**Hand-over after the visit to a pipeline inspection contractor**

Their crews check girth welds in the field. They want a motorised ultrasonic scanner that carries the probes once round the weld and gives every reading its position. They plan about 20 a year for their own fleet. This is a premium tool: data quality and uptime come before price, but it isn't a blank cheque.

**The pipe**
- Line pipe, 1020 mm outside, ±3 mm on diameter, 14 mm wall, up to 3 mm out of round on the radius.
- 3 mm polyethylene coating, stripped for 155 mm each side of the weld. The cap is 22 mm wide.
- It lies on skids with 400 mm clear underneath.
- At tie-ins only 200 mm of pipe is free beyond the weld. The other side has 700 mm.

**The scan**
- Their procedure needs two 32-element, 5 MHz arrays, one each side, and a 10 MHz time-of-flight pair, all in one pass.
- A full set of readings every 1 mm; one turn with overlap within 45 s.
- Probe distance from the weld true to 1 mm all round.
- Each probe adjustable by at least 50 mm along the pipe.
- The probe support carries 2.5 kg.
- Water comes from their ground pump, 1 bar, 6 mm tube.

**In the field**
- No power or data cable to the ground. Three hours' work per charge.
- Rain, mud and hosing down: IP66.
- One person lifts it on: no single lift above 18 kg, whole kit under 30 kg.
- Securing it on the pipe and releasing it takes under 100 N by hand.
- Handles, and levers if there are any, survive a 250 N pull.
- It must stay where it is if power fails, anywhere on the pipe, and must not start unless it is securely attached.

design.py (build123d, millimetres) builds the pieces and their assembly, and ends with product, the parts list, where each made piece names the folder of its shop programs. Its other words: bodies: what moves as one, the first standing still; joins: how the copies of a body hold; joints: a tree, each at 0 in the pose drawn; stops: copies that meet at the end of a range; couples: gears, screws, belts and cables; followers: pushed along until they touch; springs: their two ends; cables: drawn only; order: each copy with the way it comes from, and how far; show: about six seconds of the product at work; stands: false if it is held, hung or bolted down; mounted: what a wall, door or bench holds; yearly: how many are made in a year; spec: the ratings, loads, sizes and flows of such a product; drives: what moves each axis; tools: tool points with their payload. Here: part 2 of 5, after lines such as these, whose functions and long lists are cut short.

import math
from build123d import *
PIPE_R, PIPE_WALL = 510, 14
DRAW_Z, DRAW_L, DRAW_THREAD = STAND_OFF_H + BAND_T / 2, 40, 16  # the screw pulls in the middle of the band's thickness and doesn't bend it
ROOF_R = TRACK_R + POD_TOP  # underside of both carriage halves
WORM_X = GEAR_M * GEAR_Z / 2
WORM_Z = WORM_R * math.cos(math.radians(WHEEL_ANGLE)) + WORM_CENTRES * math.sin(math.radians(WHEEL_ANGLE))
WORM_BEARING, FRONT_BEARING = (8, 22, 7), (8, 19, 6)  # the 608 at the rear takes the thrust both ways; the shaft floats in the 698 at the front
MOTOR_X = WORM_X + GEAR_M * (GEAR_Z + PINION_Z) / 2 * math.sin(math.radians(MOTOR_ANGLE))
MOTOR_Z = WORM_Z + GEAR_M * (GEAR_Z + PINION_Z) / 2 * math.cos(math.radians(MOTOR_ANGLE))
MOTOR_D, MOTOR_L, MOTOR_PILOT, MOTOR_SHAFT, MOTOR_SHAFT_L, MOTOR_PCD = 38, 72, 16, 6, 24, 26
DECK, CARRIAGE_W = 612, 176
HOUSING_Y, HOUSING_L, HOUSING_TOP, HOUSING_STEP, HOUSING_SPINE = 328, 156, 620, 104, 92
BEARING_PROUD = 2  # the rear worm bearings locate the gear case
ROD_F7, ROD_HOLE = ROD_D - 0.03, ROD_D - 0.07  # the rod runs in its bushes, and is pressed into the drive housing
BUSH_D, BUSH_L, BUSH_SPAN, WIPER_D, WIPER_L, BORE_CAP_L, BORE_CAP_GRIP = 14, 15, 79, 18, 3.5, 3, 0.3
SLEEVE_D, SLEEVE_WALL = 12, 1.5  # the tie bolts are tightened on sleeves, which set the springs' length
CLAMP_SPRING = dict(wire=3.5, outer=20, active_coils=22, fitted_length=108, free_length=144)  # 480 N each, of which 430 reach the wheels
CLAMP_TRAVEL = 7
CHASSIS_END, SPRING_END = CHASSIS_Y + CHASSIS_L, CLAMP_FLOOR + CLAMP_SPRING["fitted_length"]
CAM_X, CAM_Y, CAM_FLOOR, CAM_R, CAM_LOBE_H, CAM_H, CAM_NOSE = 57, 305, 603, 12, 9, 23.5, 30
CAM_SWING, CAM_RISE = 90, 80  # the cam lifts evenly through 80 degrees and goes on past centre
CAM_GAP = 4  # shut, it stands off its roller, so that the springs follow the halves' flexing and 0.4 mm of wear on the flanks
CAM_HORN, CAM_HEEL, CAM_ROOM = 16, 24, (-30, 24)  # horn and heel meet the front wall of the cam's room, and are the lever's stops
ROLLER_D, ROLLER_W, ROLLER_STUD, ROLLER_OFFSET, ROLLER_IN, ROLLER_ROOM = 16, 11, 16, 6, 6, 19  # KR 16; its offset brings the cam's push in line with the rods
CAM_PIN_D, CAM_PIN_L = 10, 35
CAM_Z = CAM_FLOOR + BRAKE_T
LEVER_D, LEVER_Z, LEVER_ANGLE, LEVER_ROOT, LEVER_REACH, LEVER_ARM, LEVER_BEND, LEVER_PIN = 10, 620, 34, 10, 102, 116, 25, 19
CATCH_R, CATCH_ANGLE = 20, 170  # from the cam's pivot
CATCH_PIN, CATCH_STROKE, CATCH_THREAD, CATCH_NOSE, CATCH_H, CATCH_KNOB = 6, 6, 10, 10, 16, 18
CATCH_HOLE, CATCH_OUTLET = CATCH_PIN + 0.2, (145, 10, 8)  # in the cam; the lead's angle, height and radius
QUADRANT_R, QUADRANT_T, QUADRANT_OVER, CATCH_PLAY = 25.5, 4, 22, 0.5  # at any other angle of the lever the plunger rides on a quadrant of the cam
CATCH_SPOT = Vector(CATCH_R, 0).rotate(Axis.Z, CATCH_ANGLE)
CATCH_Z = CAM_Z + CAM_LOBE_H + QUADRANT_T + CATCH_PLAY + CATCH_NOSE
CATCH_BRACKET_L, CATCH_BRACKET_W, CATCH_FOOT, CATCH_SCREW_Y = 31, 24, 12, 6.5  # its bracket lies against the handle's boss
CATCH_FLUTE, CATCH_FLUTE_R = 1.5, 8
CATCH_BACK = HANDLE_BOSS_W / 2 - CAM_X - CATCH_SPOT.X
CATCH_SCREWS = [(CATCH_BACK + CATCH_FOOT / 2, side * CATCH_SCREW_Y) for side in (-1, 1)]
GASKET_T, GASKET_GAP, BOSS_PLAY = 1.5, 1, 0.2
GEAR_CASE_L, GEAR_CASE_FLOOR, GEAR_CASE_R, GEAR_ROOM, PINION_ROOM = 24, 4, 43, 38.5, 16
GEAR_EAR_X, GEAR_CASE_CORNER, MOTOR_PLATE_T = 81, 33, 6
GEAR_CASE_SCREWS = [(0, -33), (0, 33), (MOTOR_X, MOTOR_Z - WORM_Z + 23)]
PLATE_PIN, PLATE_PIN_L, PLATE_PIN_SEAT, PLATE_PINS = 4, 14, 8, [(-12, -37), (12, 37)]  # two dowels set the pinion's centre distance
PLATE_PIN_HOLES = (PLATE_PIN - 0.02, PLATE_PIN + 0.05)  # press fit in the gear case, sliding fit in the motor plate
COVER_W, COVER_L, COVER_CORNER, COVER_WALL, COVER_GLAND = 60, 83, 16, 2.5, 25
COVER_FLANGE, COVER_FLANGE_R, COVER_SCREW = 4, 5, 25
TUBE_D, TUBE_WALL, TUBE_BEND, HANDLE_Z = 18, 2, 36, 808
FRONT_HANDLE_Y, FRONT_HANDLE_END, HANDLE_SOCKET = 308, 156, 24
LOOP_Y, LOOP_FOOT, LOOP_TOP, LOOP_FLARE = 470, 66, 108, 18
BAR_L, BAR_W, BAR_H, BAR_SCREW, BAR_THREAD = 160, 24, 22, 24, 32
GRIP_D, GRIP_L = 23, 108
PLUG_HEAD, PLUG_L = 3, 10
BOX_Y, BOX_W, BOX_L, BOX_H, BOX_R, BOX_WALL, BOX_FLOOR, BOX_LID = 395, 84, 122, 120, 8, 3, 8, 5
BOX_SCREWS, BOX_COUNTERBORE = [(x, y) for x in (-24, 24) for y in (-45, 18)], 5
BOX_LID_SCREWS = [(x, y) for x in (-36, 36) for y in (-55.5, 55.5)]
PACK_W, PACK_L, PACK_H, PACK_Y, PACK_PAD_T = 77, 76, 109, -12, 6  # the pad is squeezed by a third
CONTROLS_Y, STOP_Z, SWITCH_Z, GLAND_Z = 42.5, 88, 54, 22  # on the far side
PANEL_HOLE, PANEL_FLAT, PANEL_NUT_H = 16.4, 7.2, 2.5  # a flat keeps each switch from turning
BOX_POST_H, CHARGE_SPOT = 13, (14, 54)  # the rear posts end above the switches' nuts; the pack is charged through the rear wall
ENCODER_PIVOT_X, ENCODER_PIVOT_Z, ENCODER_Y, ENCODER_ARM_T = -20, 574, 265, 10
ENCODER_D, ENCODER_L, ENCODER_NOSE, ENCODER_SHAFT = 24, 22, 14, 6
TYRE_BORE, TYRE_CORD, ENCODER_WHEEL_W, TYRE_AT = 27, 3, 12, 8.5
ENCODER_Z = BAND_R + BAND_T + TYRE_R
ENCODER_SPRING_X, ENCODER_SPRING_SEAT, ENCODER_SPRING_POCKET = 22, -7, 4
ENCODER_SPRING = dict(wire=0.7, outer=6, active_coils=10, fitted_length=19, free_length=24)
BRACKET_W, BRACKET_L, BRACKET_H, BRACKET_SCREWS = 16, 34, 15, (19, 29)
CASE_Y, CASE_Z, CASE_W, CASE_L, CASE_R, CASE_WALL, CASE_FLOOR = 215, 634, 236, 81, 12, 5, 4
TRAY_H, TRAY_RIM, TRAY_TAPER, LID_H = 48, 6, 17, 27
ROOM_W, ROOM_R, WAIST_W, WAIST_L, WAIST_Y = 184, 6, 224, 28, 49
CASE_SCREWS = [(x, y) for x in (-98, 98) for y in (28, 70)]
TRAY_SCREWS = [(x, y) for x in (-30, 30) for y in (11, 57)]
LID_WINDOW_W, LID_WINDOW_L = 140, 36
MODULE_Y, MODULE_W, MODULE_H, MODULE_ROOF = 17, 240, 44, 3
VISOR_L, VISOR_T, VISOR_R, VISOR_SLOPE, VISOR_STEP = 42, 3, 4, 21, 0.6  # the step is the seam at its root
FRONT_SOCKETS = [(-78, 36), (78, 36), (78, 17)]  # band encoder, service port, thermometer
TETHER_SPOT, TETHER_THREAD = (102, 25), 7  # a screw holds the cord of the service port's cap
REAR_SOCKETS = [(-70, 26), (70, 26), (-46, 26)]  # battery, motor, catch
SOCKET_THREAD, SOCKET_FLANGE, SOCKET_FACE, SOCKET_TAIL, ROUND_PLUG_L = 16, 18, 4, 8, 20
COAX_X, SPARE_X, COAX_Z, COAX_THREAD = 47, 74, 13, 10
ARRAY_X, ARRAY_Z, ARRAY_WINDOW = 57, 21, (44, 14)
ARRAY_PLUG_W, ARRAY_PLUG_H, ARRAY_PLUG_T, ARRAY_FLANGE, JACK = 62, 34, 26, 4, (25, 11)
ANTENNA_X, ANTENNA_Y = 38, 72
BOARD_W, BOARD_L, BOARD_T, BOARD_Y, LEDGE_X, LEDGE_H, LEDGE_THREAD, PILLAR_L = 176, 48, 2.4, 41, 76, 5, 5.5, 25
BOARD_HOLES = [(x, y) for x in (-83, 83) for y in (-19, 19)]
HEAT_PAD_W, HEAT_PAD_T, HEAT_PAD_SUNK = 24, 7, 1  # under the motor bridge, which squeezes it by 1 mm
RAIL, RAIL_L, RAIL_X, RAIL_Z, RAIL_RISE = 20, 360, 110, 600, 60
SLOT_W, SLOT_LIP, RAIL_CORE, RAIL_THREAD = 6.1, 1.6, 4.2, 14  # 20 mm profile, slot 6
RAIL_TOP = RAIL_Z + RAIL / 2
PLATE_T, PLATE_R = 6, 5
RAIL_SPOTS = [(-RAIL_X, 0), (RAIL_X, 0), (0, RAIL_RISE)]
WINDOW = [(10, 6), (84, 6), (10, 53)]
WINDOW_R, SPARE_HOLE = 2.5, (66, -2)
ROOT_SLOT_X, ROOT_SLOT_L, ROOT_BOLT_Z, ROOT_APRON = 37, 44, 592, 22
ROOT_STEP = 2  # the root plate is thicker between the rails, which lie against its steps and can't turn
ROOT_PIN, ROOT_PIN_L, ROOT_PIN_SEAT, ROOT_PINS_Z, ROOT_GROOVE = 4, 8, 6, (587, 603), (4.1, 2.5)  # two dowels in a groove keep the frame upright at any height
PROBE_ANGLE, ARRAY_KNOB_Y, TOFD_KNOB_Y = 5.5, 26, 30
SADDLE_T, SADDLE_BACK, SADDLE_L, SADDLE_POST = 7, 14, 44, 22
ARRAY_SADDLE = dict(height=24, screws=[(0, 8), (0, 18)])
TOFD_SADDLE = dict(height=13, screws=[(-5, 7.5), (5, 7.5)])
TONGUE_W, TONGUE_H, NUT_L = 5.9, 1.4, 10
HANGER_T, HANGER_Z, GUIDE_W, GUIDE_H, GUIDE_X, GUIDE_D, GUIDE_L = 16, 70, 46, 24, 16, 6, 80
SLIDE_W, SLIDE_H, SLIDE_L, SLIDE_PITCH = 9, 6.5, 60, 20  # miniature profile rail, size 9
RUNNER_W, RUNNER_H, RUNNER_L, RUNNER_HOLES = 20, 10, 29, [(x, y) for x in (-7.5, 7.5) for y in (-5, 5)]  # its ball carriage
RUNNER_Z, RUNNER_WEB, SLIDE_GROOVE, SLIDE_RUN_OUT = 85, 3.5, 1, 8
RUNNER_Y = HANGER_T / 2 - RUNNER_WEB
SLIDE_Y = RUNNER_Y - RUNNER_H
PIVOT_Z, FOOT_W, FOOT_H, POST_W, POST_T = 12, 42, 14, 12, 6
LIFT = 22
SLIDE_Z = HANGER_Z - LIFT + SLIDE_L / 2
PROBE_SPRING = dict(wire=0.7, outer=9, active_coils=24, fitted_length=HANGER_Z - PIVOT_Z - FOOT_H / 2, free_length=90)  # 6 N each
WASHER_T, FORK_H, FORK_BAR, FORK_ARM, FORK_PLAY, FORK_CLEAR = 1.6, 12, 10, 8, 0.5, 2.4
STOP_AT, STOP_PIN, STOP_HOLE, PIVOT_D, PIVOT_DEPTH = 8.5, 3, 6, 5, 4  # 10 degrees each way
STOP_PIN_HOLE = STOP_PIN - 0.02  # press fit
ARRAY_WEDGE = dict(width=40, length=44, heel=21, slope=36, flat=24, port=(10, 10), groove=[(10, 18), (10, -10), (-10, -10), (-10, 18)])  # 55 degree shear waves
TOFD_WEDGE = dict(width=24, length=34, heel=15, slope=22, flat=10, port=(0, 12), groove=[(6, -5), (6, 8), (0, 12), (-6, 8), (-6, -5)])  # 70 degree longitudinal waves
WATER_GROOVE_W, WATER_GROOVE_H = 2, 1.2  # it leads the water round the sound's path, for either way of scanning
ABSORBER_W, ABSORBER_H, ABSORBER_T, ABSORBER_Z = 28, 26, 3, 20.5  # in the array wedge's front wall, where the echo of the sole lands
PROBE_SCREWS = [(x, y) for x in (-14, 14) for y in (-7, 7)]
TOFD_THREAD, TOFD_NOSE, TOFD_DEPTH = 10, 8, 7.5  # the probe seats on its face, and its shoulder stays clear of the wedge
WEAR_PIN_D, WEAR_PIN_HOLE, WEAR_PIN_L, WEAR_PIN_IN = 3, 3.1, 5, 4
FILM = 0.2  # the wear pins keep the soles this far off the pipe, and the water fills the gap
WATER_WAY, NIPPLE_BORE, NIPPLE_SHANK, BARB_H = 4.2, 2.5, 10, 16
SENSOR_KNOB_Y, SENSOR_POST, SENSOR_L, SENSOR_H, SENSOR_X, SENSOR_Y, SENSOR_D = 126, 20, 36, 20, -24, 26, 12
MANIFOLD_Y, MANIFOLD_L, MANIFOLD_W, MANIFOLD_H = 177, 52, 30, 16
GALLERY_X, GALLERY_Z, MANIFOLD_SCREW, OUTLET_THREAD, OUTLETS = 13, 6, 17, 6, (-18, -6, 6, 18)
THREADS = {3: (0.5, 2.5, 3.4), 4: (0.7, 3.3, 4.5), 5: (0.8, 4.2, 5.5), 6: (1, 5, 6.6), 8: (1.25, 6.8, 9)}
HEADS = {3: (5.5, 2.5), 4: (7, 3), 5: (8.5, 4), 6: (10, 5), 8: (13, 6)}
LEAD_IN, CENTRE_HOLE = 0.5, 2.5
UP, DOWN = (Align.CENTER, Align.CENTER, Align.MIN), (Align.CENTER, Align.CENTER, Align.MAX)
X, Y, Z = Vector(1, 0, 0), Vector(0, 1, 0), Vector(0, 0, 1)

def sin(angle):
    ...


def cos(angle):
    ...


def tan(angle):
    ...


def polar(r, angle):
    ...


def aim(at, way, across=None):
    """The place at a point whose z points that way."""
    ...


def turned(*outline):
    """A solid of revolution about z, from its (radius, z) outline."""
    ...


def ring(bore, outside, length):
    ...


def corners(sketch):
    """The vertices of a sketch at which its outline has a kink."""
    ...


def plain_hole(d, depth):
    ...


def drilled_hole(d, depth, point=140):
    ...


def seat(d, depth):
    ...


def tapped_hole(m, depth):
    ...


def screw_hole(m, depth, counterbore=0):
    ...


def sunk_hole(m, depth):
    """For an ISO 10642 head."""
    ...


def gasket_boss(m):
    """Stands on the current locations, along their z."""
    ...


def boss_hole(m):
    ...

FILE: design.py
def make_tie_sleeve():
    with BuildPart() as sleeve:
        add(ring(SLEEVE_D - 2 * SLEEVE_WALL, SLEEVE_D, SPRING_END - CHASSIS_END))
    return sleeve.part


def cam_flank(turn):
    """The point of the cam that faces the roller once the lever has swung so far."""
    low = HOUSING_Y + ROLLER_IN - ROLLER_D / 2 - CAM_GAP - CAM_Y
    return Vector(-ROLLER_OFFSET, low + (CAM_GAP + CLAMP_TRAVEL) * turn / CAM_RISE).rotate(Axis.Z, turn)


def make_cam():
    """As it stands when shut; above the lobe lie the catch's quadrant and the nose that takes the lever."""
    with BuildPart() as cam:
        with BuildSketch() as lobe:
            with BuildLine():
                flank = ThreePointArc(*[cam_flank(turn) for turn in (0, CAM_RISE / 2, CAM_RISE + 4)])
                Polyline(flank @ 1, (-CAM_HEEL, -CAM_R), (0, -CAM_R))
                RadiusArc((0, -CAM_R), (CAM_R, 0), -CAM_R)
                Polyline((CAM_R, 0), (CAM_R, CAM_HORN), flank @ 0)
            make_face()
            fillet(lobe.vertices().sort_by_distance(flank @ 1)[0], 8)
            fillet([v for v in corners(lobe) if abs(v.X) > CAM_R - 1], 2)
        extrude(amount=CAM_LOBE_H)
        with BuildSketch(Plane.XY.offset(CAM_LOBE_H)) as head:
            Circle(CAM_R)
            Rectangle(CAM_NOSE, 2 * CAM_R, rotation=LEVER_ANGLE, align=(Align.MIN, Align.CENTER))
            fillet(corners(head), 4)
        extrude(amount=CAM_H - CAM_LOBE_H)
        with BuildSketch(Plane.XY.offset(CAM_LOBE_H)) as quadrant:
            with BuildLine():
                rim = CenterArc((0, 0), QUADRANT_R, CATCH_ANGLE - QUADRANT_OVER, CAM_SWING + 2 * QUADRANT_OVER)
                Polyline(rim @ 1, (0, 0), rim @ 0)
            make_face()
            fillet(quadrant.vertices().sort_by_distance((0, 0))[1:], 6)
            Circle(CAM_R)
            fillet(corners(quadrant), 4.5)
        extrude(amount=QUADRANT_T)
        Hole(CAM_PIN_D / 2)
        with Locations(CATCH_SPOT + Z * (CAM_LOBE_H + QUADRANT_T)):
            plain_hole(CATCH_HOLE, CAM_LOBE_H + QUADRANT_T)
        with Locations(Rot(0, 0, LEVER_ANGLE) * aim((CAM_NOSE, 0, LEVER_Z - CAM_Z), X)):
            drilled_hole(LEVER_D + 0.1, CAM_NOSE - LEVER_ROOT + 0.5, point=118)
        with Locations((*polar(LEVER_PIN, LEVER_ANGLE), CAM_H)):
            plain_hole(3, CAM_H - CAM_LOBE_H)
    return cam.part


def make_catch_bracket():
    """Its origin is the plunger's seat; its arm reaches over the cam's quadrant."""
    with BuildPart() as bracket:
        with BuildSketch() as outline:
            with Locations((CATCH_BACK, 0)):
                Rectangle(CATCH_BRACKET_L, CATCH_BRACKET_W, align=(Align.MIN, Align.CENTER))
            with Locations(-CATCH_SPOT):
                Circle(CAM_R + CATCH_PLAY, mode=Mode.SUBTRACT)
            with Locations((CATCH_BACK + CATCH_FLUTE, 0)):  # clears the tip of the handle's screw
                Circle(CATCH_FLUTE_R, align=(Align.MAX, Align.CENTER), mode=Mode.SUBTRACT)
            fillet(outline.vertices(), 1)
        extrude(amount=DECK - CATCH_Z)
        with Locations((CATCH_BACK + CATCH_FOOT, 0, -CATCH_NOSE)):
            Box(CATCH_BRACKET_L, CATCH_BRACKET_W, CATCH_NOSE, align=(Align.MIN, Align.CENTER, Align.MAX), mode=Mode.SUBTRACT)
        plain_hole(CATCH_THREAD, CATCH_NOSE)  # M10 x 1
        with Locations(*CATCH_SCREWS):
            screw_hole(5, CATCH_Z - DECK)
    return bracket.part


def bent(path, outside, wall=0):
    """Rod or tube along a path."""
    with BuildPart() as tube:
        with BuildSketch(Plane(origin=path @ 0, z_dir=path % 0)):
            Circle(outside / 2)
            if wall:
                Circle(outside / 2 - wall, mode=Mode.SUBTRACT)
        sweep(path=path)
    return tube.part


LEVER_TURN = 90 - LEVER_ANGLE
LEVER_TIP = Vector(LEVER_REACH, 0) + Vector(*polar(LEVER_ARM, LEVER_TURN))


def make_lever():
    with BuildLine() as path:
        FilletPolyline((LEVER_ROOT, 0), (LEVER_REACH, 0), LEVER_TIP, radius=LEVER_BEND)
    with BuildPart() as lever:
        add(bent(path.wire(), LEVER_D))
        with Locations((LEVER_PIN, 0)):
            Hole(3 / 2)
    return lever.part


FRONT_HANDLE_H = HANDLE_Z - CASE_Z + HANDLE_SOCKET
FRONT_HANDLE_HOLE = HANDLE_SOCKET - (CASE_Z - DECK) / 2


def make_front_handle():
    with BuildLine() as path:
        FilletPolyline((0, 0, 0), (0, 0, FRONT_HANDLE_H), (0, FRONT_HANDLE_END - FRONT_HANDLE_Y, FRONT_HANDLE_H), radius=TUBE_BEND)
    with BuildPart() as handle:
        add(bent(path.wire(), TUBE_D, TUBE_WALL))
        with Locations(aim((TUBE_D, 0, FRONT_HANDLE_HOLE), X)):
            screw_hole(5, 2 * TUBE_D)
    return handle.part


LOOP_H = HANDLE_Z - HOUSING_TOP
LOOP_SLANT = (LOOP_TOP / 2 - LOOP_FOOT + TUBE_BEND * (2 * cos(LOOP_FLARE) - 1)) / sin(LOOP_FLARE)
LOOP_LEG = LOOP_H - TUBE_BEND * (1 + 2 * sin(LOOP_FLARE)) - LOOP_SLANT * cos(LOOP_FLARE)


def make_loop_handle():
    knee = LOOP_LEG + TUBE_BEND * tan(LOOP_FLARE / 2)
    shoulder = LOOP_FOOT + (LOOP_H - knee) * tan(LOOP_FLARE)
    with BuildLine() as path:
        FilletPolyline((LOOP_FOOT, 0, 0), (LOOP_FOOT, 0, knee), (shoulder, 0, LOOP_H), (-shoulder, 0, LOOP_H), (-LOOP_FOOT, 0, knee), (-LOOP_FOOT, 0, 0), radius=TUBE_BEND)
    with BuildPart() as handle:
        add(bent(path.wire(), TUBE_D, TUBE_WALL))
        with Locations(aim((BAR_L / 2, 0, BAR_H / 2), X)):
            screw_hole(5, BAR_L)
    return handle.part


def make_handle_bar():
    with BuildPart() as bar:
        with BuildSketch():
            RectangleRounded(BAR_L, BAR_W, 5)
        extrude(amount=BAR_H)
        for side in (-1, 1):
            with Locations((side * LOOP_FOOT, 0, BAR_H)):
                seat(TUBE_D + 0.4, BAR_H)
            with Locations((side * BAR_SCREW, 0, BAR_H)):
                screw_hole(6, BAR_H, 9)
            with Locations(aim((side * BAR_L / 2, 0, BAR_H / 2), side * X)):
                screw_hole(5, BAR_L / 2 - LOOP_FOOT)
                tapped_hole(5, BAR_THREAD)
    return bar.part


def make_grip():
    with BuildPart() as grip:
        add(ring(TUBE_D, GRIP_D, GRIP_L))
    return grip.part


PLUG_D = TUBE_D - 2 * TUBE_WALL - 0.2
PLUG_OUTLINE = [(0, -PLUG_L), (PLUG_D / 2 - LEAD_IN, -PLUG_L), (PLUG_D / 2, 1.5 - PLUG_L), (PLUG_D / 2, 0), (GRIP_D / 2 - 1, 0), (GRIP_D / 2 - 1, PLUG_HEAD - 1), (GRIP_D / 2 - 2, PLUG_HEAD), (0, PLUG_HEAD)]


def make_handle_plug():
    with BuildPart() as plug:
        add(turned(*PLUG_OUTLINE))
    return plug.part


MOTOR_SPOT = (MOTOR_X, MOTOR_Z - WORM_Z)
WORM_SPOTS, EAR_SPOTS = [(-WORM_X, 0), (WORM_X, 0)], [(-GEAR_EAR_X, 0), (GEAR_EAR_X, 0)]
COVER_SCREWS = [(x, y) for x in (-COVER_SCREW, COVER_SCREW) for y in (-COVER_SCREW, COVER_SCREW)]
MOTOR_SCREWS = [polar(MOTOR_PCD / 2, a) for a in (30, 150, 270)]


def gear_case_outline():
    """Seen from the front; the gear case, its gasket and the motor plate grow toward -z."""
    half, low, top, left = CARRIAGE_W / 2, GEAR_CASE_R, MOTOR_SPOT[1] + COVER_W / 2, MOTOR_X - COVER_W / 2
    a, b = half - GEAR_CASE_CORNER, low - GEAR_CASE_CORNER
    with BuildSketch() as outline:
        Polygon((-half, -b), (-a, -low), (a, -low), (half, -b), (half, top), (left, top), (left, low), (-a, low), (-half, b), align=None)
        fillet(outline.vertices().filter_by_position(Axis.Y, -low, b), 14)
        fillet(corners(outline), 6.5)
    return outline.sketch


def gear_room():
    with BuildSketch() as room:
        with Locations(*WORM_SPOTS):
            Circle(GEAR_ROOM)
        with Locations(MOTOR_SPOT):
            Circle(PINION_ROOM)
        fillet(corners(room), 3)
    return room.sketch


def make_gear_case():
    with BuildPart() as case:
        extrude(gear_case_outline(), amount=GEAR_CASE_L, dir=-Z)
        extrude(Pos(0, 0, -GEAR_CASE_FLOOR) * gear_room(), amount=GEAR_CASE_L, dir=-Z, mode=Mode.SUBTRACT)
        with Locations(*WORM_SPOTS):
            seat(WORM_BEARING[1], BEARING_PROUD)
            plain_hole(17, GEAR_CASE_FLOOR)
        for m, spots in ((5, EAR_SPOTS), (4, GEAR_CASE_SCREWS)):
            with Locations(*[aim((*spot, -GEAR_CASE_L), -Z) for spot in spots]):
                gasket_boss(m)
        with Locations(*EAR_SPOTS):
            screw_hole(5, GEAR_CASE_L + GASKET_GAP)
        with Locations(*[aim((*spot, -GEAR_CASE_L - GASKET_GAP), -Z) for spot in GEAR_CASE_SCREWS]):
            tapped_hole(4, 12)
        with Locations(*[aim((*spot, -GEAR_CASE_L), -Z) for spot in PLATE_PINS]):
            drilled_hole(PLATE_PIN_HOLES[0], PLATE_PIN_SEAT)
    return case.part


def make_gear_gasket():
    with BuildPart() as gasket:
        extrude(gear_case_outline() - gear_room(), amount=GASKET_T, dir=-Z)
        with Locations(*EAR_SPOTS):
            boss_hole(5)
        with Locations(*GEAR_CASE_SCREWS):
            boss_hole(4)
        with Locations(*PLATE_PINS):
            plain_hole(PLATE_PIN + BOSS_PLAY, GASKET_T)
    return gasket.part


def make_motor_plate():
    with BuildPart() as plate:
        extrude(gear_case_outline(), amount=MOTOR_PLATE_T, dir=-Z)
        with Locations(*EAR_SPOTS):
            screw_hole(5, MOTOR_PLATE_T)
        with Locations(*GEAR_CASE_SCREWS):
            screw_hole(4, MOTOR_PLATE_T)
        with Locations(*PLATE_PINS):
            seat(PLATE_PIN_HOLES[1], MOTOR_PLATE_T)
        with Locations(MOTOR_SPOT):
            seat(MOTOR_PILOT, MOTOR_PLATE_T)
            with Locations(*MOTOR_SCREWS):
                sunk_hole(3, MOTOR_PLATE_T)
            with Locations(*COVER_SCREWS):
                plain_hole(3, MOTOR_PLATE_T)  # M3
    return plate.part


GLAND_BOSS_D, GLAND_BOSS_H, GLAND_THREAD, GLAND_HOLE, GLAND_NUT_H = 20, 1, 12, 12.4, 4


def cover_outline(inset=0):
    with BuildSketch() as outline:
        Rectangle(COVER_W, COVER_W)
        chamfer(outline.vertices(), COVER_CORNER)
        fillet(outline.vertices(), 6)
        if inset:
            offset(amount=-inset)
    return outline.sketch


def make_motor_cover():
    with BuildPart() as cover:
        extrude(cover_outline(), amount=COVER_L, dir=-Z)
        fillet(cover.edges().group_by(Axis.Z)[0], 3)
        with BuildSketch():
            RectangleRounded(COVER_W, COVER_W, COVER_FLANGE_R)
        extrude(amount=-COVER_FLANGE)
        with Locations(aim((-COVER_W / 2, 0, -COVER_GLAND), -X)):
            Cylinder(GLAND_BOSS_D / 2, 2 * GLAND_BOSS_H)
        extrude(cover_outline(COVER_WALL), amount=COVER_L - COVER_WALL, dir=-Z, mode=Mode.SUBTRACT)
        with Locations(aim((-COVER_W / 2 - GLAND_BOSS_H, 0, -COVER_GLAND), -X)):
            plain_hole(GLAND_HOLE, GLAND_BOSS_H + COVER_WALL)
        with Locations(*COVER_SCREWS):
            gasket_boss(3)
            Hole(THREADS[3][2] / 2, COVER_FLANGE)
    return cover.part


def make_cover_gasket():
    with BuildPart() as gasket:
        with BuildSketch():
            RectangleRounded(COVER_W, COVER_W, COVER_FLANGE_R)
            add(cover_outline(COVER_WALL), mode=Mode.SUBTRACT)
        extrude(amount=-GASKET_T)
        with Locations(*COVER_SCREWS):
            boss_hole(3)
    return gasket.part


def make_battery_box():
    with BuildPart() as box:
        with BuildSketch():
            RectangleRounded(BOX_W, BOX_L, BOX_R)
        extrude(amount=BOX_H)
        with Locations(aim((-BOX_W / 2, CONTROLS_Y, GLAND_Z), -X)):
            Cylinder(GLAND_BOSS_D / 2, GLAND_BOSS_H, align=UP)
        with BuildSketch(Plane.XY.offset(BOX_FLOOR)):
            add(box_mouth())
        extrude(amount=BOX_H, mode=Mode.SUBTRACT)
        with BuildSketch(Plane.XY.offset(BOX_FLOOR)):  # room for a socket wrench under the rear posts; the wall keeps its thickness round the corners
            RectangleRounded(BOX_W - 2 * BOX_WALL, BOX_L - 2 * BOX_WALL, BOX_R - BOX_WALL)
            split(bisect_by=Plane.XZ, keep=Keep.BOTTOM)
        extrude(amount=BOX_H - BOX_FLOOR - BOX_POST_H, mode=Mode.SUBTRACT)
        with Locations(*[(side * (BOX_W / 2 - BOX_WALL - 2), PACK_Y + PACK_L / 2 + 2, BOX_FLOOR) for side in (-1, 1)]):
            Box(6, 3, PACK_H, align=UP)  # ribs behind the pack
        with Locations(*[(*spot, BOX_FLOOR) for spot in BOX_SCREWS]):
            plain_hole(4.5, BOX_FLOOR)
            plain_hole(10, BOX_COUNTERBORE)
        with Locations(*[(*spot, BOX_H) for spot in BOX_LID_SCREWS]):
            plain_hole(4, 8)  # for an M3 insert
        with BuildSketch(*[Plane(aim((-BOX_W / 2, CONTROLS_Y, z), -X)) for z in (STOP_Z, SWITCH_Z)]):
            Circle(PANEL_HOLE / 2)
            split(bisect_by=Plane.XZ.offset(-PANEL_FLAT - 0.2))
        extrude(amount=-BOX_WALL, mode=Mode.SUBTRACT)
        with Locations(aim((CHARGE_SPOT[0], BOX_L / 2, CHARGE_SPOT[1]), Y)):
            plain_hole(PANEL_HOLE, BOX_WALL)
        with Locations(aim((-BOX_W / 2 - GLAND_BOSS_H, CONTROLS_Y, GLAND_Z), -X)):
            plain_hole(GLAND_HOLE, GLAND_BOSS_H + BOX_WALL)
    return box.part


def box_mouth():
    with BuildSketch() as mouth:
        Rectangle(BOX_W - 2 * BOX_WALL, BOX_L - 2 * BOX_WALL)
        with Locations(*[(1.1 * x, y + math.copysign(2.5, y)) for x, y in BOX_LID_SCREWS]):
            RectangleRounded(17, 15, 4, mode=Mode.SUBTRACT)  # posts for the lid's screws
    return mouth.sketch


def make_box_gasket():
    with BuildPart() as gasket:
        with BuildSketch():
            RectangleRounded(BOX_W, BOX_L, BOX_R)
            add(box_mouth(), mode=Mode.SUBTRACT)
        extrude(amount=-GASKET_T)
        with Locations(*BOX_LID_SCREWS):
            boss_hole(3)
    return gasket.part


def make_box_lid():
    with BuildPart() as lid:
        with BuildSketch():
            RectangleRounded(BOX_W, BOX_L, BOX_R)
        extrude(amount=-BOX_LID)
        chamfer(lid.edges().group_by(Axis.Z)[-1], 1)
        with BuildSketch():  # sunk panel
            with Locations((0, PACK_Y)):
                RectangleRounded(BOX_W - 22, PACK_L, 4)
        extrude(amount=-1, mode=Mode.SUBTRACT)
        with Locations(*[aim((*spot, -BOX_LID), -Z) for spot in BOX_LID_SCREWS]):
            gasket_boss(3)
        with Locations(*BOX_LID_SCREWS):
            sunk_hole(3, BOX_LID + GASKET_GAP)
    return lid.part


def make_pack_pad():
    with BuildPart() as pad:
        with BuildSketch():
            RectangleRounded(60, 60, 5)
        extrude(amount=-PACK_PAD_T)
    return pad.part


# ---------------------------------------------------------------- band encoder
ENCODER_SPOT = (-ENCODER_PIVOT_X, ENCODER_Z - ENCODER_PIVOT_Z)


def make_encoder_bracket():
    with BuildPart() as bracket:
        Box(BRACKET_W, BRACKET_L, BRACKET_H, align=(Align.CENTER, Align.MIN, Align.MAX))
        with Locations(aim((0, 0, ENCODER_PIVOT_Z - ROOF_R), -Y)):
            tapped_hole(5, 11)
        with Locations(*[(0, y) for y in BRACKET_SCREWS]):
            screw_hole(4, BRACKET_H)
    return bracket.part


def make_encoder_arm():
    """Its two horns meet the chassis at the ends of its swing."""
    roof, (x, y) = ROOF_R - ENCODER_PIVOT_Z, ENCODER_SPOT
    with BuildPart() as arm:
        with BuildSketch() as outline:
            Polygon((-10, roof - 0.7), (-10, -6), (x - 11, y - 11), (x + 11, y - 11), (x + 18, roof - 5), (14, roof - 5), (4, roof - 0.7), align=None)
            fillet(outline.vertices().group_by(Axis.Y)[0], 9)
            fillet(corners(outline), 2)
        extrude(amount=ENCODER_ARM_T)
        with Locations((0, 0, ENCODER_ARM_T)):
            seat(8, ENCODER_ARM_T)
        with Locations(ENCODER_SPOT):
            Hole(ENCODER_NOSE / 2)  # M14 x 1
        with Locations(aim((ENCODER_SPRING_X, roof, ENCODER_ARM_T / 2), Y)):
            plain_hole(ENCODER_SPRING["outer"] + 1, roof - ENCODER_SPRING_SEAT)
    return arm.part


ENCODER_HUB, ENCODER_HUB_L, ENCODER_RIM = 16, 5, TYRE_BORE + TYRE_CORD


def make_encoder_wheel():
    with BuildPart() as wheel:
        Cylinder(ENCODER_HUB / 2, ENCODER_HUB_L, align=UP)
        with Locations((0, 0, ENCODER_HUB_L)):
            Cylinder(ENCODER_RIM / 2, ENCODER_WHEEL_W - ENCODER_HUB_L, align=UP)
        with Locations((0, 0, TYRE_AT - TYRE_CORD / 2)):
            add(ring(TYRE_BORE, ENCODER_RIM + 1, TYRE_CORD), mode=Mode.SUBTRACT)
        Hole(ENCODER_SHAFT / 2)
        with Locations(aim((ENCODER_HUB / 2, 0, ENCODER_HUB_L / 2), X)):
            plain_hole(3, ENCODER_HUB / 2)  # M3
    return wheel.part


# ---------------------------------------------------------------- instrument case; y = 0 is its front
def case_outline():
    with BuildSketch() as outline:
        with Locations((0, CASE_L / 2)):
            RectangleRounded(CASE_W, CASE_L, CASE_R)
    return outline.sketch


def case_room(front, waist=True):
    with BuildSketch() as room:
        with Locations((0, (front + CASE_L) / 2)):
            Rectangle(ROOM_W, CASE_L - front - 2 * CASE_WALL)
        if waist:
            with Locations((0, WAIST_Y)):
                Rectangle(WAIST_W, WAIST_L)
        fillet(room.vertices(), ROOM_R)
    return room.sketch


def lid_window():
    with BuildSketch() as window:
        with Locations((0, WAIST_Y)):
            RectangleRounded(LID_WINDOW_W, LID_WINDOW_L, ROOM_R)
    return window.sketch


TETHER_HOLE = aim((TETHER_SPOT[0], 0, TETHER_SPOT[1]), -Y)


def make_tray():
    with BuildPart() as tray:
        extrude(case_outline(), amount=TRAY_H, dir=Z)
        for side in (-1, 1):
            with Locations(aim((side * CASE_W / 2, 0, TRAY_H - TRAY_RIM), (side * cos(TRAY_TAPER), 0, -sin(TRAY_TAPER)))):
                Box(3 * CASE_L, 3 * CASE_L, 30, align=UP, mode=Mode.SUBTRACT)
        extrude(Pos(0, 0, CASE_FLOOR + LEDGE_H) * case_room(0, waist=False), amount=TRAY_H, dir=Z, mode=Mode.SUBTRACT)
        with BuildSketch(Plane.XY.offset(CASE_FLOOR)):  # leaves a ledge for each end of the drive board
            with Locations((0, CASE_L / 2)):
                RectangleRounded(2 * LEDGE_X, CASE_L - 2 * CASE_WALL, ROOM_R)
        extrude(amount=LEDGE_H, mode=Mode.SUBTRACT)
        with BuildSketch(Plane.XY.offset(CASE_FLOOR)):  # holds the heat pad
            with Locations((0, BOARD_Y)):
                RectangleRounded(HEAT_PAD_W + 0.4, HEAT_PAD_W + 0.4, 3.2)
        extrude(amount=-HEAT_PAD_SUNK, mode=Mode.SUBTRACT)
        with Locations(*[(x, y + BOARD_Y, CASE_FLOOR + LEDGE_H) for x, y in BOARD_HOLES]):
            tapped_hole(3, LEDGE_THREAD)
        with Locations(*[(*spot, CASE_FLOOR) for spot in TRAY_SCREWS]):
            screw_hole(5, CASE_FLOOR)
        with Locations(*[aim((*spot, 0), -Z) for spot in CASE_SCREWS]):
            screw_hole(4, TRAY_H, 9)
        with Locations(*[aim((x, 0, z), -Y) for x, z in FRONT_SOCKETS], *[aim((x, CASE_L, z), Y) for x, z in REAR_SOCKETS]):
            plain_hole(SOCKET_THREAD, CASE_WALL + 1)  # M16 x 1.5
        with Locations(TETHER_HOLE):
            tapped_hole(3, TETHER_THREAD)
    return tray.part


def make_case_gasket():
    with BuildPart() as gasket:
        extrude(case_outline() - case_room(0, waist=False), amount=GASKET_T, dir=-Z)
        with Locations(*CASE_SCREWS):
            boss_hole(4)
    return gasket.part


def make_case_lid():
    with BuildPart() as lid:
        extrude(case_outline(), amount=LID_H, dir=Z)
        extrude(case_room(0), amount=LID_H - CASE_FLOOR, dir=Z, mode=Mode.SUBTRACT)
        extrude(lid_window(), amount=LID_H, dir=Z, mode=Mode.SUBTRACT)
        with Locations(*[aim((*spot, z), out) for spot in CASE_SCREWS for z, out in ((0, -Z), (LID_H, Z))]):
            gasket_boss(4)
        with Locations(*CASE_SCREWS):
            Hole(THREADS[4][2] / 2)
        with Locations(*[aim((side * x, 0, COAX_Z), -Y) for side in (-1, 1) for x in (COAX_X, SPARE_X)]):
            plain_hole(COAX_THREAD, CASE_WALL + 1)  # M10 x 1
    return lid.part


def module_outline(width):
    with BuildSketch() as outline:
        with Locations((0, (MODULE_Y + CASE_L) / 2)):
            Rectangle(width, CASE_L - MODULE_Y)
        fillet(outline.vertices().group_by(Axis.Y)[-1], CASE_R)
    return outline.sketch


def make_module_gasket():
    with BuildPart() as gasket:
        extrude(module_outline(CASE_W) - case_room(MODULE_Y), amount=GASKET_T, dir=-Z)
        with Locations(*CASE_SCREWS):
            boss_hole(4)
    return gasket.part


MODULE_LEDGE = MODULE_H - MODULE_ROOF - 6


def make_top_module():
    visor = MODULE_W - 2 * VISOR_STEP
    with BuildPart() as module:
        extrude(module_outline(MODULE_W), amount=MODULE_H, dir=Z)
        with BuildSketch(Plane.XZ.offset(-MODULE_Y)) as hood:
            Rectangle(visor, MODULE_H - VISOR_STEP, align=(Align.CENTER, Align.MIN))
            fillet(hood.vertices().group_by(Axis.Y)[-1], VISOR_R)
        extrude(amount=VISOR_L)
        with BuildSketch():
            with Locations((0, MODULE_Y - VISOR_L)):
                RectangleRounded(visor - 2 * VISOR_T, 2 * VISOR_L, ROOM_R)
        extrude(amount=MODULE_H - MODULE_ROOF, mode=Mode.SUBTRACT)
        with BuildSketch(Plane.YZ):  # the cheeks' lower edges rise toward the front
            Polygon((MODULE_Y, 0), (MODULE_Y - VISOR_L, VISOR_L * tan(VISOR_SLOPE)), (MODULE_Y - VISOR_L, 0), align=None)
        extrude(amount=MODULE_W, both=True, mode=Mode.SUBTRACT)
        extrude(case_room(MODULE_Y), amount=MODULE_LEDGE, dir=Z, mode=Mode.SUBTRACT)
        with BuildSketch():  # leaves a ledge for each end of the pulser board
            with Locations((0, WAIST_Y)):
                RectangleRounded(2 * LEDGE_X, CASE_L - MODULE_Y - 2 * CASE_WALL, ROOM_R)
        extrude(amount=MODULE_H - MODULE_ROOF, mode=Mode.SUBTRACT)
        with Locations(*[aim((x, y + WAIST_Y, MODULE_LEDGE), -Z) for x, y in BOARD_HOLES]):
            tapped_hole(3, LEDGE_THREAD)
        with Locations(*[aim((*spot, 0), -Z) for spot in CASE_SCREWS]):
            tapped_hole(4, 14)
        for side in (-1, 1):
            with BuildSketch(Plane.XZ.offset(-MODULE_Y)):
                with Locations((side * ARRAY_X, ARRAY_Z)):
                    RectangleRounded(*ARRAY_WINDOW, 4)
            extrude(amount=-CASE_WALL, mode=Mode.SUBTRACT)
            with Locations(*[aim((side * ARRAY_X - k * JACK[0], MODULE_Y, ARRAY_Z + k * JACK[1]), -Y) for k in (-1, 1)]):
                plain_hole(3, CASE_WALL)  # M3
            with Locations((side * ANTENNA_X, ANTENNA_Y, MODULE_H)):
                plain_hole(6, MODULE_ROOF)  # M6
    return module.part


def make_board():
    with BuildPart() as board:
        with BuildSketch():
            Rectangle(BOARD_W, BOARD_L)
            with Locations(*BOARD_HOLES):
                Circle(3.2 / 2, mode=Mode.SUBTRACT)
        extrude(amount=BOARD_T)
    return board.part


def make_drive_board():
    return make_board()


def make_processor_board():
    return make_board()


def make_pulser_board():
    return make_board()


def make_heat_pad():
    with BuildPart() as pad:
        with BuildSketch():
            RectangleRounded(HEAT_PAD_W, HEAT_PAD_W, 3)
        extrude(amount=HEAT_PAD_T)
    return pad.part


# ---------------------------------------------------------------- probe frame
def rail_outline():
    half, lip = RAIL / 2, RAIL / 2 - SLOT_LIP
    slot = [(SLOT_W / 2, half), (SLOT_W / 2, lip), (5.8, lip), (5.8, 6.9), (2.8, 3.9)]
    corner = [(half - 1.5 + 1.5 * cos(a), half - 1.5 + 1.5 * sin(a)) for a in (0, 30, 60, 90)]
    side = corner + slot + [(-u, v) for u, v in reversed(slot)]
    return [(u * cos(a) - v * sin(a), u * sin(a) + v * cos(a)) for a in (0, 90, 180, 270) for u, v in side]

def make_rail():
    with BuildPart() as rail:
        with BuildSketch():
            Polygon(*rail_outline(), align=None)
            Circle(RAIL_CORE / 2, mode=Mode.SUBTRACT)
        extrude(amount=RAIL_L)
        with Locations(aim((0, 0, 0), -Z), aim((0, 0, RAIL_L), Z)):
            plain_hole(5, RAIL_THREAD)  # M5
    return rail.part


def plate_outline(apron=0):
    half = RAIL / 2
    right = [(RAIL_X + half, -half), (RAIL_X + half, half), (half, RAIL_RISE + half)]
    if apron:
        right = [(ROOT_SLOT_X + 15, -apron), (ROOT_SLOT_X + 35, -half)] + right
    with BuildSketch() as outline:
        Polygon(*right, *[(-x, y) for x, y in reversed(right)], align=None)
        fillet(outline.vertices(), PLATE_R)
    return outline.sketch


def make_end_plate():
    with BuildPart() as plate:
        with BuildSketch():
            add(plate_outline())
            for side in (-1, 1):
                with BuildSketch(mode=Mode.SUBTRACT) as window:
                    Polygon(*[(side * x, y) for x, y in WINDOW[::side]], align=None)
                    fillet(window.vertices(), WINDOW_R)
        extrude(amount=-PLATE_T)
        with Locations(*RAIL_SPOTS):
            sunk_hole(5, PLATE_T)
        with Locations(*[(side * SPARE_HOLE[0], SPARE_HOLE[1]) for side in (-1, 1)]):
            screw_hole(4, PLATE_T)
    return plate.part


ROOT_GROOVE_ENDS = [(0, ROOT_PINS_Z[0] - RAIL_Z), (0, ROOT_PINS_Z[1] - RAIL_Z + ROOT_SLOT_L)]


def make_root_plate():
    half = RAIL / 2 + 0.05
    with BuildPart() as plate:
        with BuildSketch():
            add(plate_outline(ROOT_APRON))
            with Locations(*[(side * ROOT_SLOT_X, ROOT_BOLT_Z - RAIL_Z + ROOT_SLOT_L / 2) for side in (-1, 1)]):
                SlotCenterToCenter(ROOT_SLOT_L, THREADS[6][2], rotation=90, mode=Mode.SUBTRACT)  # sets the frame's height
        extrude(amount=-PLATE_T - ROOT_STEP)
        with BuildSketch(Plane.XY.offset(-PLATE_T)):  # the rails' seats
            with Locations((0, RAIL_RISE - half)):
                Rectangle(4 * RAIL_X, 4 * RAIL_X)
                Rectangle(2 * (RAIL_X - half), 4 * RAIL_X, align=(Align.CENTER, Align.MAX), mode=Mode.SUBTRACT)
        extrude(amount=-ROOT_STEP, mode=Mode.SUBTRACT)
        with BuildSketch():
            SlotArc(Edge.make_line(*ROOT_GROOVE_ENDS), ROOT_GROOVE[0])
        extrude(amount=-ROOT_GROOVE[1], mode=Mode.SUBTRACT)
        with Locations(*RAIL_SPOTS):
            sunk_hole(5, PLATE_T)
    return plate.part


def rail_shoe(length):
    """A plate on top of a rail, with a tongue in its slot, a gap in the tongue for the nut, and a hole for the knob's stud."""
    with BuildPart() as shoe:
        with Locations((0, -SADDLE_BACK)):
            Box(RAIL, SADDLE_BACK + length, SADDLE_T, align=(Align.CENTER, Align.MIN, Align.MIN))
        fillet(shoe.edges().filter_by(Axis.Z).group_by(Axis.Y)[0], 3)
        with Locations((0, -SADDLE_BACK)):
            Box(TONGUE_W, SADDLE_BACK + length, TONGUE_H, align=(Align.CENTER, Align.MIN, Align.MAX))
        Box(TONGUE_W, NUT_L + 0.2, TONGUE_H, align=DOWN, mode=Mode.SUBTRACT)
        with Locations((0, 0, SADDLE_T)):
            screw_hole(5, SADDLE_T)
    return shoe.part


def saddle_body(post):
    with BuildPart() as saddle:
        add(rail_shoe(SADDLE_L))
        with Locations((0, SADDLE_L)):
            Box(RAIL, SADDLE_POST, post["height"], align=(Align.CENTER, Align.MAX, Align.MIN))
        with Locations(*[aim((x, SADDLE_L, z), Y) for x, z in post["screws"]]):
            tapped_hole(4, 11)
    return saddle.part


def make_array_saddle():
    return saddle_body(ARRAY_SADDLE)


def make_tofd_saddle():
    return saddle_body(TOFD_SADDLE)


def on_hanger(x, z):
    """Where a point of the frame's cross-section lies on the hanger, whose guides point at the pipe's axis."""
    return x * cos(PROBE_ANGLE) - z * sin(PROBE_ANGLE), x * sin(PROBE_ANGLE) + z * cos(PROBE_ANGLE) - PIPE_R - HANGER_Z


def hanger_body(post, mirrored=False):
    """The ball carriage lies in a channel that opens away from the weld; the rods only carry the springs, and pass freely."""
    inner, outer, low, high = RAIL_X - RAIL / 2 - 3, RAIL_X + RAIL / 2, RAIL_TOP + 2, RAIL_TOP + post["height"]
    with BuildPart() as hanger:
        with BuildSketch(Plane.XZ) as outline:
            Polygon((-GUIDE_W / 2, 0), (GUIDE_W / 2, 0), on_hanger(inner, RAIL_Z - 6), on_hanger(inner, low), on_hanger(outer, low), on_hanger(outer, high),
                    on_hanger(inner - 8, high), (GUIDE_W / 2 + 1, GUIDE_H), (-GUIDE_W / 2, GUIDE_H), align=None)
            fillet(outline.vertices(), 3.2)
        extrude(amount=HANGER_T / 2, both=True)
        with Locations(*[aim((side * GUIDE_X, 0, 0), -Z) for side in (-1, 1)]):
            screw_hole(GUIDE_D, GUIDE_H)
        with Locations((0, RUNNER_Y)):
            Box(RUNNER_W + 0.1, HANGER_T, 3 * GUIDE_H, align=(Align.CENTER, Align.MAX, Align.CENTER), mode=Mode.SUBTRACT)
        with Locations(*[aim((x, HANGER_T / 2, RUNNER_Z - HANGER_Z + z), Y) for x, z in RUNNER_HOLES]):
            screw_hole(3, RUNNER_WEB)
        with Locations(*[aim((x, HANGER_T / 2, z), Y) for x, z in (on_hanger(RAIL_X + u, RAIL_TOP + h) for u, h in post["screws"])]):
            screw_hole(4, HANGER_T)
        if mirrored:
            mirror(about=Plane.XZ, mode=Mode.REPLACE)
    return hanger.part


def make_array_hanger():
    return hanger_body(ARRAY_SADDLE)


def make_tofd_hanger():
    return hanger_body(TOFD_SADDLE)


def make_mirrored_array_hanger():
    return hanger_body(ARRAY_SADDLE, mirrored=True)


def make_mirrored_tofd_hanger():
    return hanger_body(TOFD_SADDLE, mirrored=True)


FOOT_BACK, FOOT_SHOULDER, SLIDE_HOLES = SLIDE_Y - POST_T, HANGER_Z - PIVOT_Z - LIFT, (-SLIDE_PITCH, 0, SLIDE_PITCH)


def make_foot():
    """Its post carries the slide's rail, and its shoulder meets the hanger at the top of the stroke."""
    front = FOOT_H / 2
    with BuildPart() as foot:
        with BuildSketch(Plane.XZ.offset(-front)) as outline:
            Rectangle(FOOT_W, FOOT_H)
            Rectangle(POST_W, FOOT_SHOULDER + SLIDE_L, align=(Align.CENTER, Align.MIN))
            fillet(outline.vertices().filter_by(lambda v: abs(v.X) < POST_W and v.Y < FOOT_H), 3.2)
        extrude(amount=front - FOOT_BACK)
        for width, floor, length in ((POST_W, SLIDE_Y + SLIDE_GROOVE, SLIDE_L), (SLIDE_W + 0.1, SLIDE_Y, SLIDE_L), (POST_W, SLIDE_Y, SLIDE_RUN_OUT)):
            with Locations((0, floor, FOOT_SHOULDER)):
                Box(width, front - floor, length, align=(Align.CENTER, Align.MIN, Align.MIN), mode=Mode.SUBTRACT)
        with Locations(*[aim((0, FOOT_BACK, SLIDE_Z - PIVOT_Z + z), -Y) for z in SLIDE_HOLES]):
            sunk_hole(4, POST_T)
        with Locations(*[(side * GUIDE_X, 0, FOOT_H / 2) for side in (-1, 1)]):
            plain_hole(5, FOOT_H)  # M5
        with Locations(aim((0, front, 0), Y)):
            seat(8, FOOT_H)
        with Locations(aim((0, FOOT_BACK, 0), -Y)):
            plain_hole(11, -FOOT_BACK - front)  # for the pivot's head
        with Locations(aim((STOP_AT, front, 0), Y)):
            plain_hole(STOP_PIN_HOLE, front - FOOT_BACK)
    return foot.part


def fork_reach(wedge):
    return FORK_BAR + FORK_CLEAR + wedge["length"] / 2


def fork(wedge):
    inner, reach = wedge["width"] + 2 * FORK_PLAY, fork_reach(wedge)
    outer = inner + 2 * FORK_ARM
    with BuildPart() as yoke:
        with BuildSketch(Plane.YZ):
            Rectangle(reach, FORK_H, align=(Align.MIN, Align.CENTER))
            with Locations((reach, 0)):
                Circle(FORK_H / 2)
        extrude(amount=outer / 2, both=True)
        fillet(yoke.edges().filter_by(Axis.Z).group_by(Axis.Y)[0], 4)
        with BuildSketch():
            with Locations((0, FORK_BAR + reach)):
                RectangleRounded(inner, 2 * reach, 2)
        extrude(amount=FORK_H, both=True, mode=Mode.SUBTRACT)
        with Locations(aim((0, 0, 0), -Y)):
            plain_hole(5, FORK_BAR)  # M5
        with Locations(aim((STOP_AT, 0, 0), -Y)):
            drilled_hole(STOP_HOLE, 6)
        with Locations(*[aim((side * outer / 2, reach, 0), side * X) for side in (-1, 1)]):
            plain_hole(6, FORK_ARM)  # M6
        with Locations(aim((outer / 2, reach - STOP_AT, 0), X)):
            plain_hole(STOP_PIN, FORK_ARM)  # M3
    return yoke.part


def make_array_fork():
    return fork(ARRAY_WEDGE)


def make_tofd_fork():
    return fork(TOFD_WEDGE)


PIVOT_HEAD, PIVOT_HEAD_H, PIVOT_NECK, PIVOT_RELIEF, PIVOT_TIP = 10, 3, 1.5, 4.6, FORK_ARM + FORK_PLAY + PIVOT_DEPTH - 0.5
PIVOT_OUTLINE = [(0, -PIVOT_TIP), (PIVOT_D / 2 - 0.45, -PIVOT_TIP), (PIVOT_D / 2 - 0.05, 0.4 - PIVOT_TIP), (PIVOT_D / 2 - 0.05, -FORK_ARM), (3, 0.55 - FORK_ARM), (3, -PIVOT_NECK), (PIVOT_RELIEF / 2, -PIVOT_NECK), (PIVOT_RELIEF / 2, 0),
                 (PIVOT_HEAD / 2, 0), (PIVOT_HEAD / 2, PIVOT_HEAD_H), (0, PIVOT_HEAD_H)]


def make_pivot_screw():
    """M6, with a knurled head and a plain tip."""
    with BuildPart() as screw:
        add(turned(*PIVOT_OUTLINE))
    return screw.part


def wedge_top(wedge):
    return wedge["heel"] + (wedge["length"] - wedge["flat"]) * tan(wedge["slope"])


def probe_seat(wedge):
    """The middle of a wedge's sloping face."""
    return Pos(0, -wedge["flat"] / 2, (wedge["heel"] + wedge_top(wedge)) / 2) * Rot(wedge["slope"], 0, 0)


def water_port(wedge):
    """Beside or ahead of the sound's path."""
    return Pos(*wedge["port"], wedge_top(wedge))


def wear_pins(wedge):
    x, y = wedge["width"] / 2 - WEAR_PIN_IN, wedge["length"] / 2 - WEAR_PIN_IN
    return [Pos(a * x, b * y, math.sqrt(PIPE_R ** 2 - (x - WEAR_PIN_D / 2) ** 2) - PIPE_R) for a in (-1, 1) for b in (-1, 1)]


def wedge_body(wedge):
    """The origin lies on the pipe, under the middle of the sole, and the weld lies toward +y."""
    half, top = wedge["length"] / 2, wedge_top(wedge)
    with BuildPart() as block:
        with BuildSketch(Plane.YZ):
            Polygon((-half, -1), (half, -1), (half, top), (half - wedge["flat"], top), (-half, wedge["heel"]), align=None)
        extrude(amount=wedge["width"] / 2, both=True)
        with Locations(aim((0, 0, -PIPE_R), Y)):
            Cylinder(PIPE_R + FILM, 4 * half, mode=Mode.SUBTRACT)
        with Locations(*[aim((side * wedge["width"] / 2, 0, PIVOT_Z), side * X) for side in (-1, 1)]):
            plain_hole(PIVOT_D, PIVOT_DEPTH)
        with Locations(aim((wedge["width"] / 2, -STOP_AT, PIVOT_Z), X)):
            plain_hole(STOP_HOLE, PIVOT_DEPTH + 0.5)
        with BuildSketch(Plane.XY.offset(WATER_GROOVE_H)):
            for run in zip(wedge["groove"], wedge["groove"][1:]):
                SlotArc(Edge.make_line(*run), WATER_GROOVE_W)
        extrude(amount=-2 * WATER_GROOVE_H, mode=Mode.SUBTRACT)
        with Locations(water_port(wedge)):
            plain_hole(WATER_WAY, top + 1)
        with Locations(*[place * aim((0, 0, -1), -Z) for place in wear_pins(wedge)]):
            plain_hole(WEAR_PIN_HOLE, WEAR_PIN_L + 1)
    return block.part


ABSORBER_SEAT = aim((0, ARRAY_WEDGE["length"] / 2, ABSORBER_Z), Y)


def absorber_block(play):
    with BuildPart() as block:
        with BuildSketch():
            RectangleRounded(ABSORBER_W - play, ABSORBER_H - play, 3.2)
        extrude(amount=-ABSORBER_T)
    return block.part


def make_wedge_absorber():
    return absorber_block(0.2)


def make_array_wedge():
    with BuildPart() as block:
        add(wedge_body(ARRAY_WEDGE))
        add(ABSORBER_SEAT * absorber_block(0), mode=Mode.SUBTRACT)
        with Locations(*[probe_seat(ARRAY_WEDGE) * Pos(*spot) for spot in PROBE_SCREWS]):
            tapped_hole(3, 8.5)
    return block.part


def make_tofd_wedge():
    with BuildPart() as block:
        add(wedge_body(TOFD_WEDGE))
        with Locations(probe_seat(TOFD_WEDGE)):
            plain_hole(TOFD_THREAD, TOFD_DEPTH - 2)  # M10 x 1; the probe's face is coupled to the flat floor
            plain_hole(TOFD_THREAD - 1, TOFD_DEPTH)
    return block.part


NIPPLE_R, NIPPLE_COLLAR, NIPPLE_BARB = WATER_WAY / 2 - 0.05, (3.5, 3), (2.4, 11)
NIPPLE_OUTLINE = [(NIPPLE_R, -NIPPLE_SHANK), (NIPPLE_R, 0), (NIPPLE_COLLAR[0], 0), NIPPLE_COLLAR, (NIPPLE_R, NIPPLE_COLLAR[1]), (NIPPLE_R, NIPPLE_BARB[1]), NIPPLE_BARB, (1.8, BARB_H)]


def make_wedge_nipple():
    """For hose of 4 mm bore."""
    with BuildPart() as nipple:
        add(turned((0, -NIPPLE_SHANK), *NIPPLE_OUTLINE, (0, BARB_H)))
        Hole(NIPPLE_BORE / 2)
    return nipple.part


def make_sensor_clamp():
    with BuildPart() as clamp:
        add(rail_shoe(SENSOR_L))
        with BuildSketch() as post:
            with Locations((RAIL / 2, SENSOR_L)):
                Rectangle(RAIL / 2 - SENSOR_X + SENSOR_POST / 2, SENSOR_POST, align=(Align.MAX, Align.MAX))
            fillet(post.vertices().group_by(Axis.X)[0], 6)
        extrude(amount=SENSOR_H)
        fillet(clamp.edges().filter_by(Axis.Z).sort_by_distance((-RAIL / 2, SENSOR_L - SENSOR_POST, SADDLE_T / 2))[0], 3.2)
        with Locations((SENSOR_X, SENSOR_Y)):
            Hole(SENSOR_D / 2)  # M12 x 1
    return clamp.part


def make_manifold():
    with BuildPart() as manifold:
        with BuildSketch():
            with Locations(((MANIFOLD_W - RAIL) / 2, 0)):
                RectangleRounded(MANIFOLD_W, MANIFOLD_L, 3)
        extrude(amount=MANIFOLD_H)
        with Locations(*[(0, side * MANIFOLD_SCREW, MANIFOLD_H) for side in (-1, 1)]):
            screw_hole(5, MANIFOLD_H, 5)
        with Locations(aim((GALLERY_X, -MANIFOLD_L / 2, GALLERY_Z), -Y)):
            plain_hole(5, 5)  # M5
            drilled_hole(4.2, MANIFOLD_L - 5)
        with Locations(*[(GALLERY_X, y, MANIFOLD_H) for y in OUTLETS]):
            plain_hole(5, OUTLET_THREAD)  # M5
            plain_hole(4.2, MANIFOLD_H - GALLERY_Z)
        with Locations(aim((-RAIL / 2, 0, GALLERY_Z), -X)):
            plain_hole(5, 7)  # M5
            plain_hole(4.2, RAIL / 2 + GALLERY_X)
    return manifold.part


def make_spring(spring):
    return ring(spring["outer"] - 2 * spring["wire"], spring["outer"], spring["fitted_length"])


def make_clamp_spring():
    return make_spring(CLAMP_SPRING)


def make_probe_spring():
    return make_spring(PROBE_SPRING)


def make_encoder_spring():
    return make_spring(ENCODER_SPRING)


# ---------------------------------------------------------------- bought parts
def headed(outline, key, top, depth):
    with BuildPart() as screw:
        add(turned(*outline))
        with BuildSketch(Plane.XY.offset(top)):
            RegularPolygon(key / 2, 6, major_radius=False)
        extrude(amount=-depth, mode=Mode.SUBTRACT)
    return screw.part


def shank(m, length):
    return [(0, -length), (0.4 * m, -length), (m / 2, 0.1 * m - length)]


def make_cap_screw(m, length):
    head, key = HEADS[m]
    return headed([*shank(m, length), (m / 2, 0), (head / 2, 0), (head / 2, 0.9 * m), (head / 2 - 0.1 * m, m), (0, m)], key, m, 0.55 * m)


def make_button_screw(m, length):
    return headed([*shank(m, length), (m / 2, 0), (0.95 * m, 0), (0.95 * m, 0.08 * m), (0.75 * m, 0.35 * m), (0.4 * m, 0.55 * m), (0, 0.55 * m)], 0.6 * m, 0.55 * m, 0.35 * m)


def make_sunk_screw(m, length):
    return headed([*shank(m, length), (m / 2, -0.62 * m), (1.12 * m, 0), (0, 0)], 0.6 * m, 0, 0.4 * m)


def make_set_screw(m, length):
    return headed([*shank(m, length), (m / 2, 0), (0, 0)], m / 2, 0, 0.4 * length)


SHOULDER_SCREWS = {6: (5, 9.5, 10, 4.5, 3), 10: (8, 13, 16, 7, 5)}  # ISO 7379: thread, its length, head, its height, key


def make_shoulder_screw(d, length):
    m, thread, head, high, key = SHOULDER_SCREWS[d]
    return headed([*shank(m, thread), (m / 2, 0), (d / 2 - 0.02, 0), (d / 2 - 0.02, length), (head / 2, length), (head / 2, length + high - 0.4), (head / 2 - 0.4, length + high), (0, length + high)], key, length + high, high / 2)


def make_dowel(d, length):
    return turned((0, 0), (d / 2 - 0.3, 0), (d / 2, 0.1 * d), (d / 2, length - 0.1 * d), (d / 2 - 0.3, length), (0, length))


def make_draw_screw():
    """Captive: its thread is run through the first lug, in which its thin shank then turns freely."""
    head, key = HEADS[6]
    return headed([*shank(6, DRAW_L), (3, DRAW_THREAD - DRAW_L), (2.25, DRAW_THREAD - DRAW_L + 0.75), (2.25, 0), (head / 2, 0), (head / 2, 5.4), (head / 2 - 0.6, 6), (0, 6)], key, 6, 3.3)


def make_wiper():
    r, big = ROD_F7 / 2, WIPER_D / 2
    return turned((r + 1.5, 0), (big - 0.3, 0), (big, 0.3), (big, WIPER_L), (r + 1.2, WIPER_L), (r + 0.4, WIPER_L + 1.2), (r, WIPER_L + 1.2), (r + 0.5, WIPER_L - 1), (r + 1.5, WIPER_L - 1))


def make_bore_cap():
    r = (BUSH_D + BORE_CAP_GRIP) / 2
    return turned((0, 0), (r - 0.4, 0), (r, 0.4), (r, BORE_CAP_L), (r - 1, BORE_CAP_L), (r - 1, 1), (0, 1))
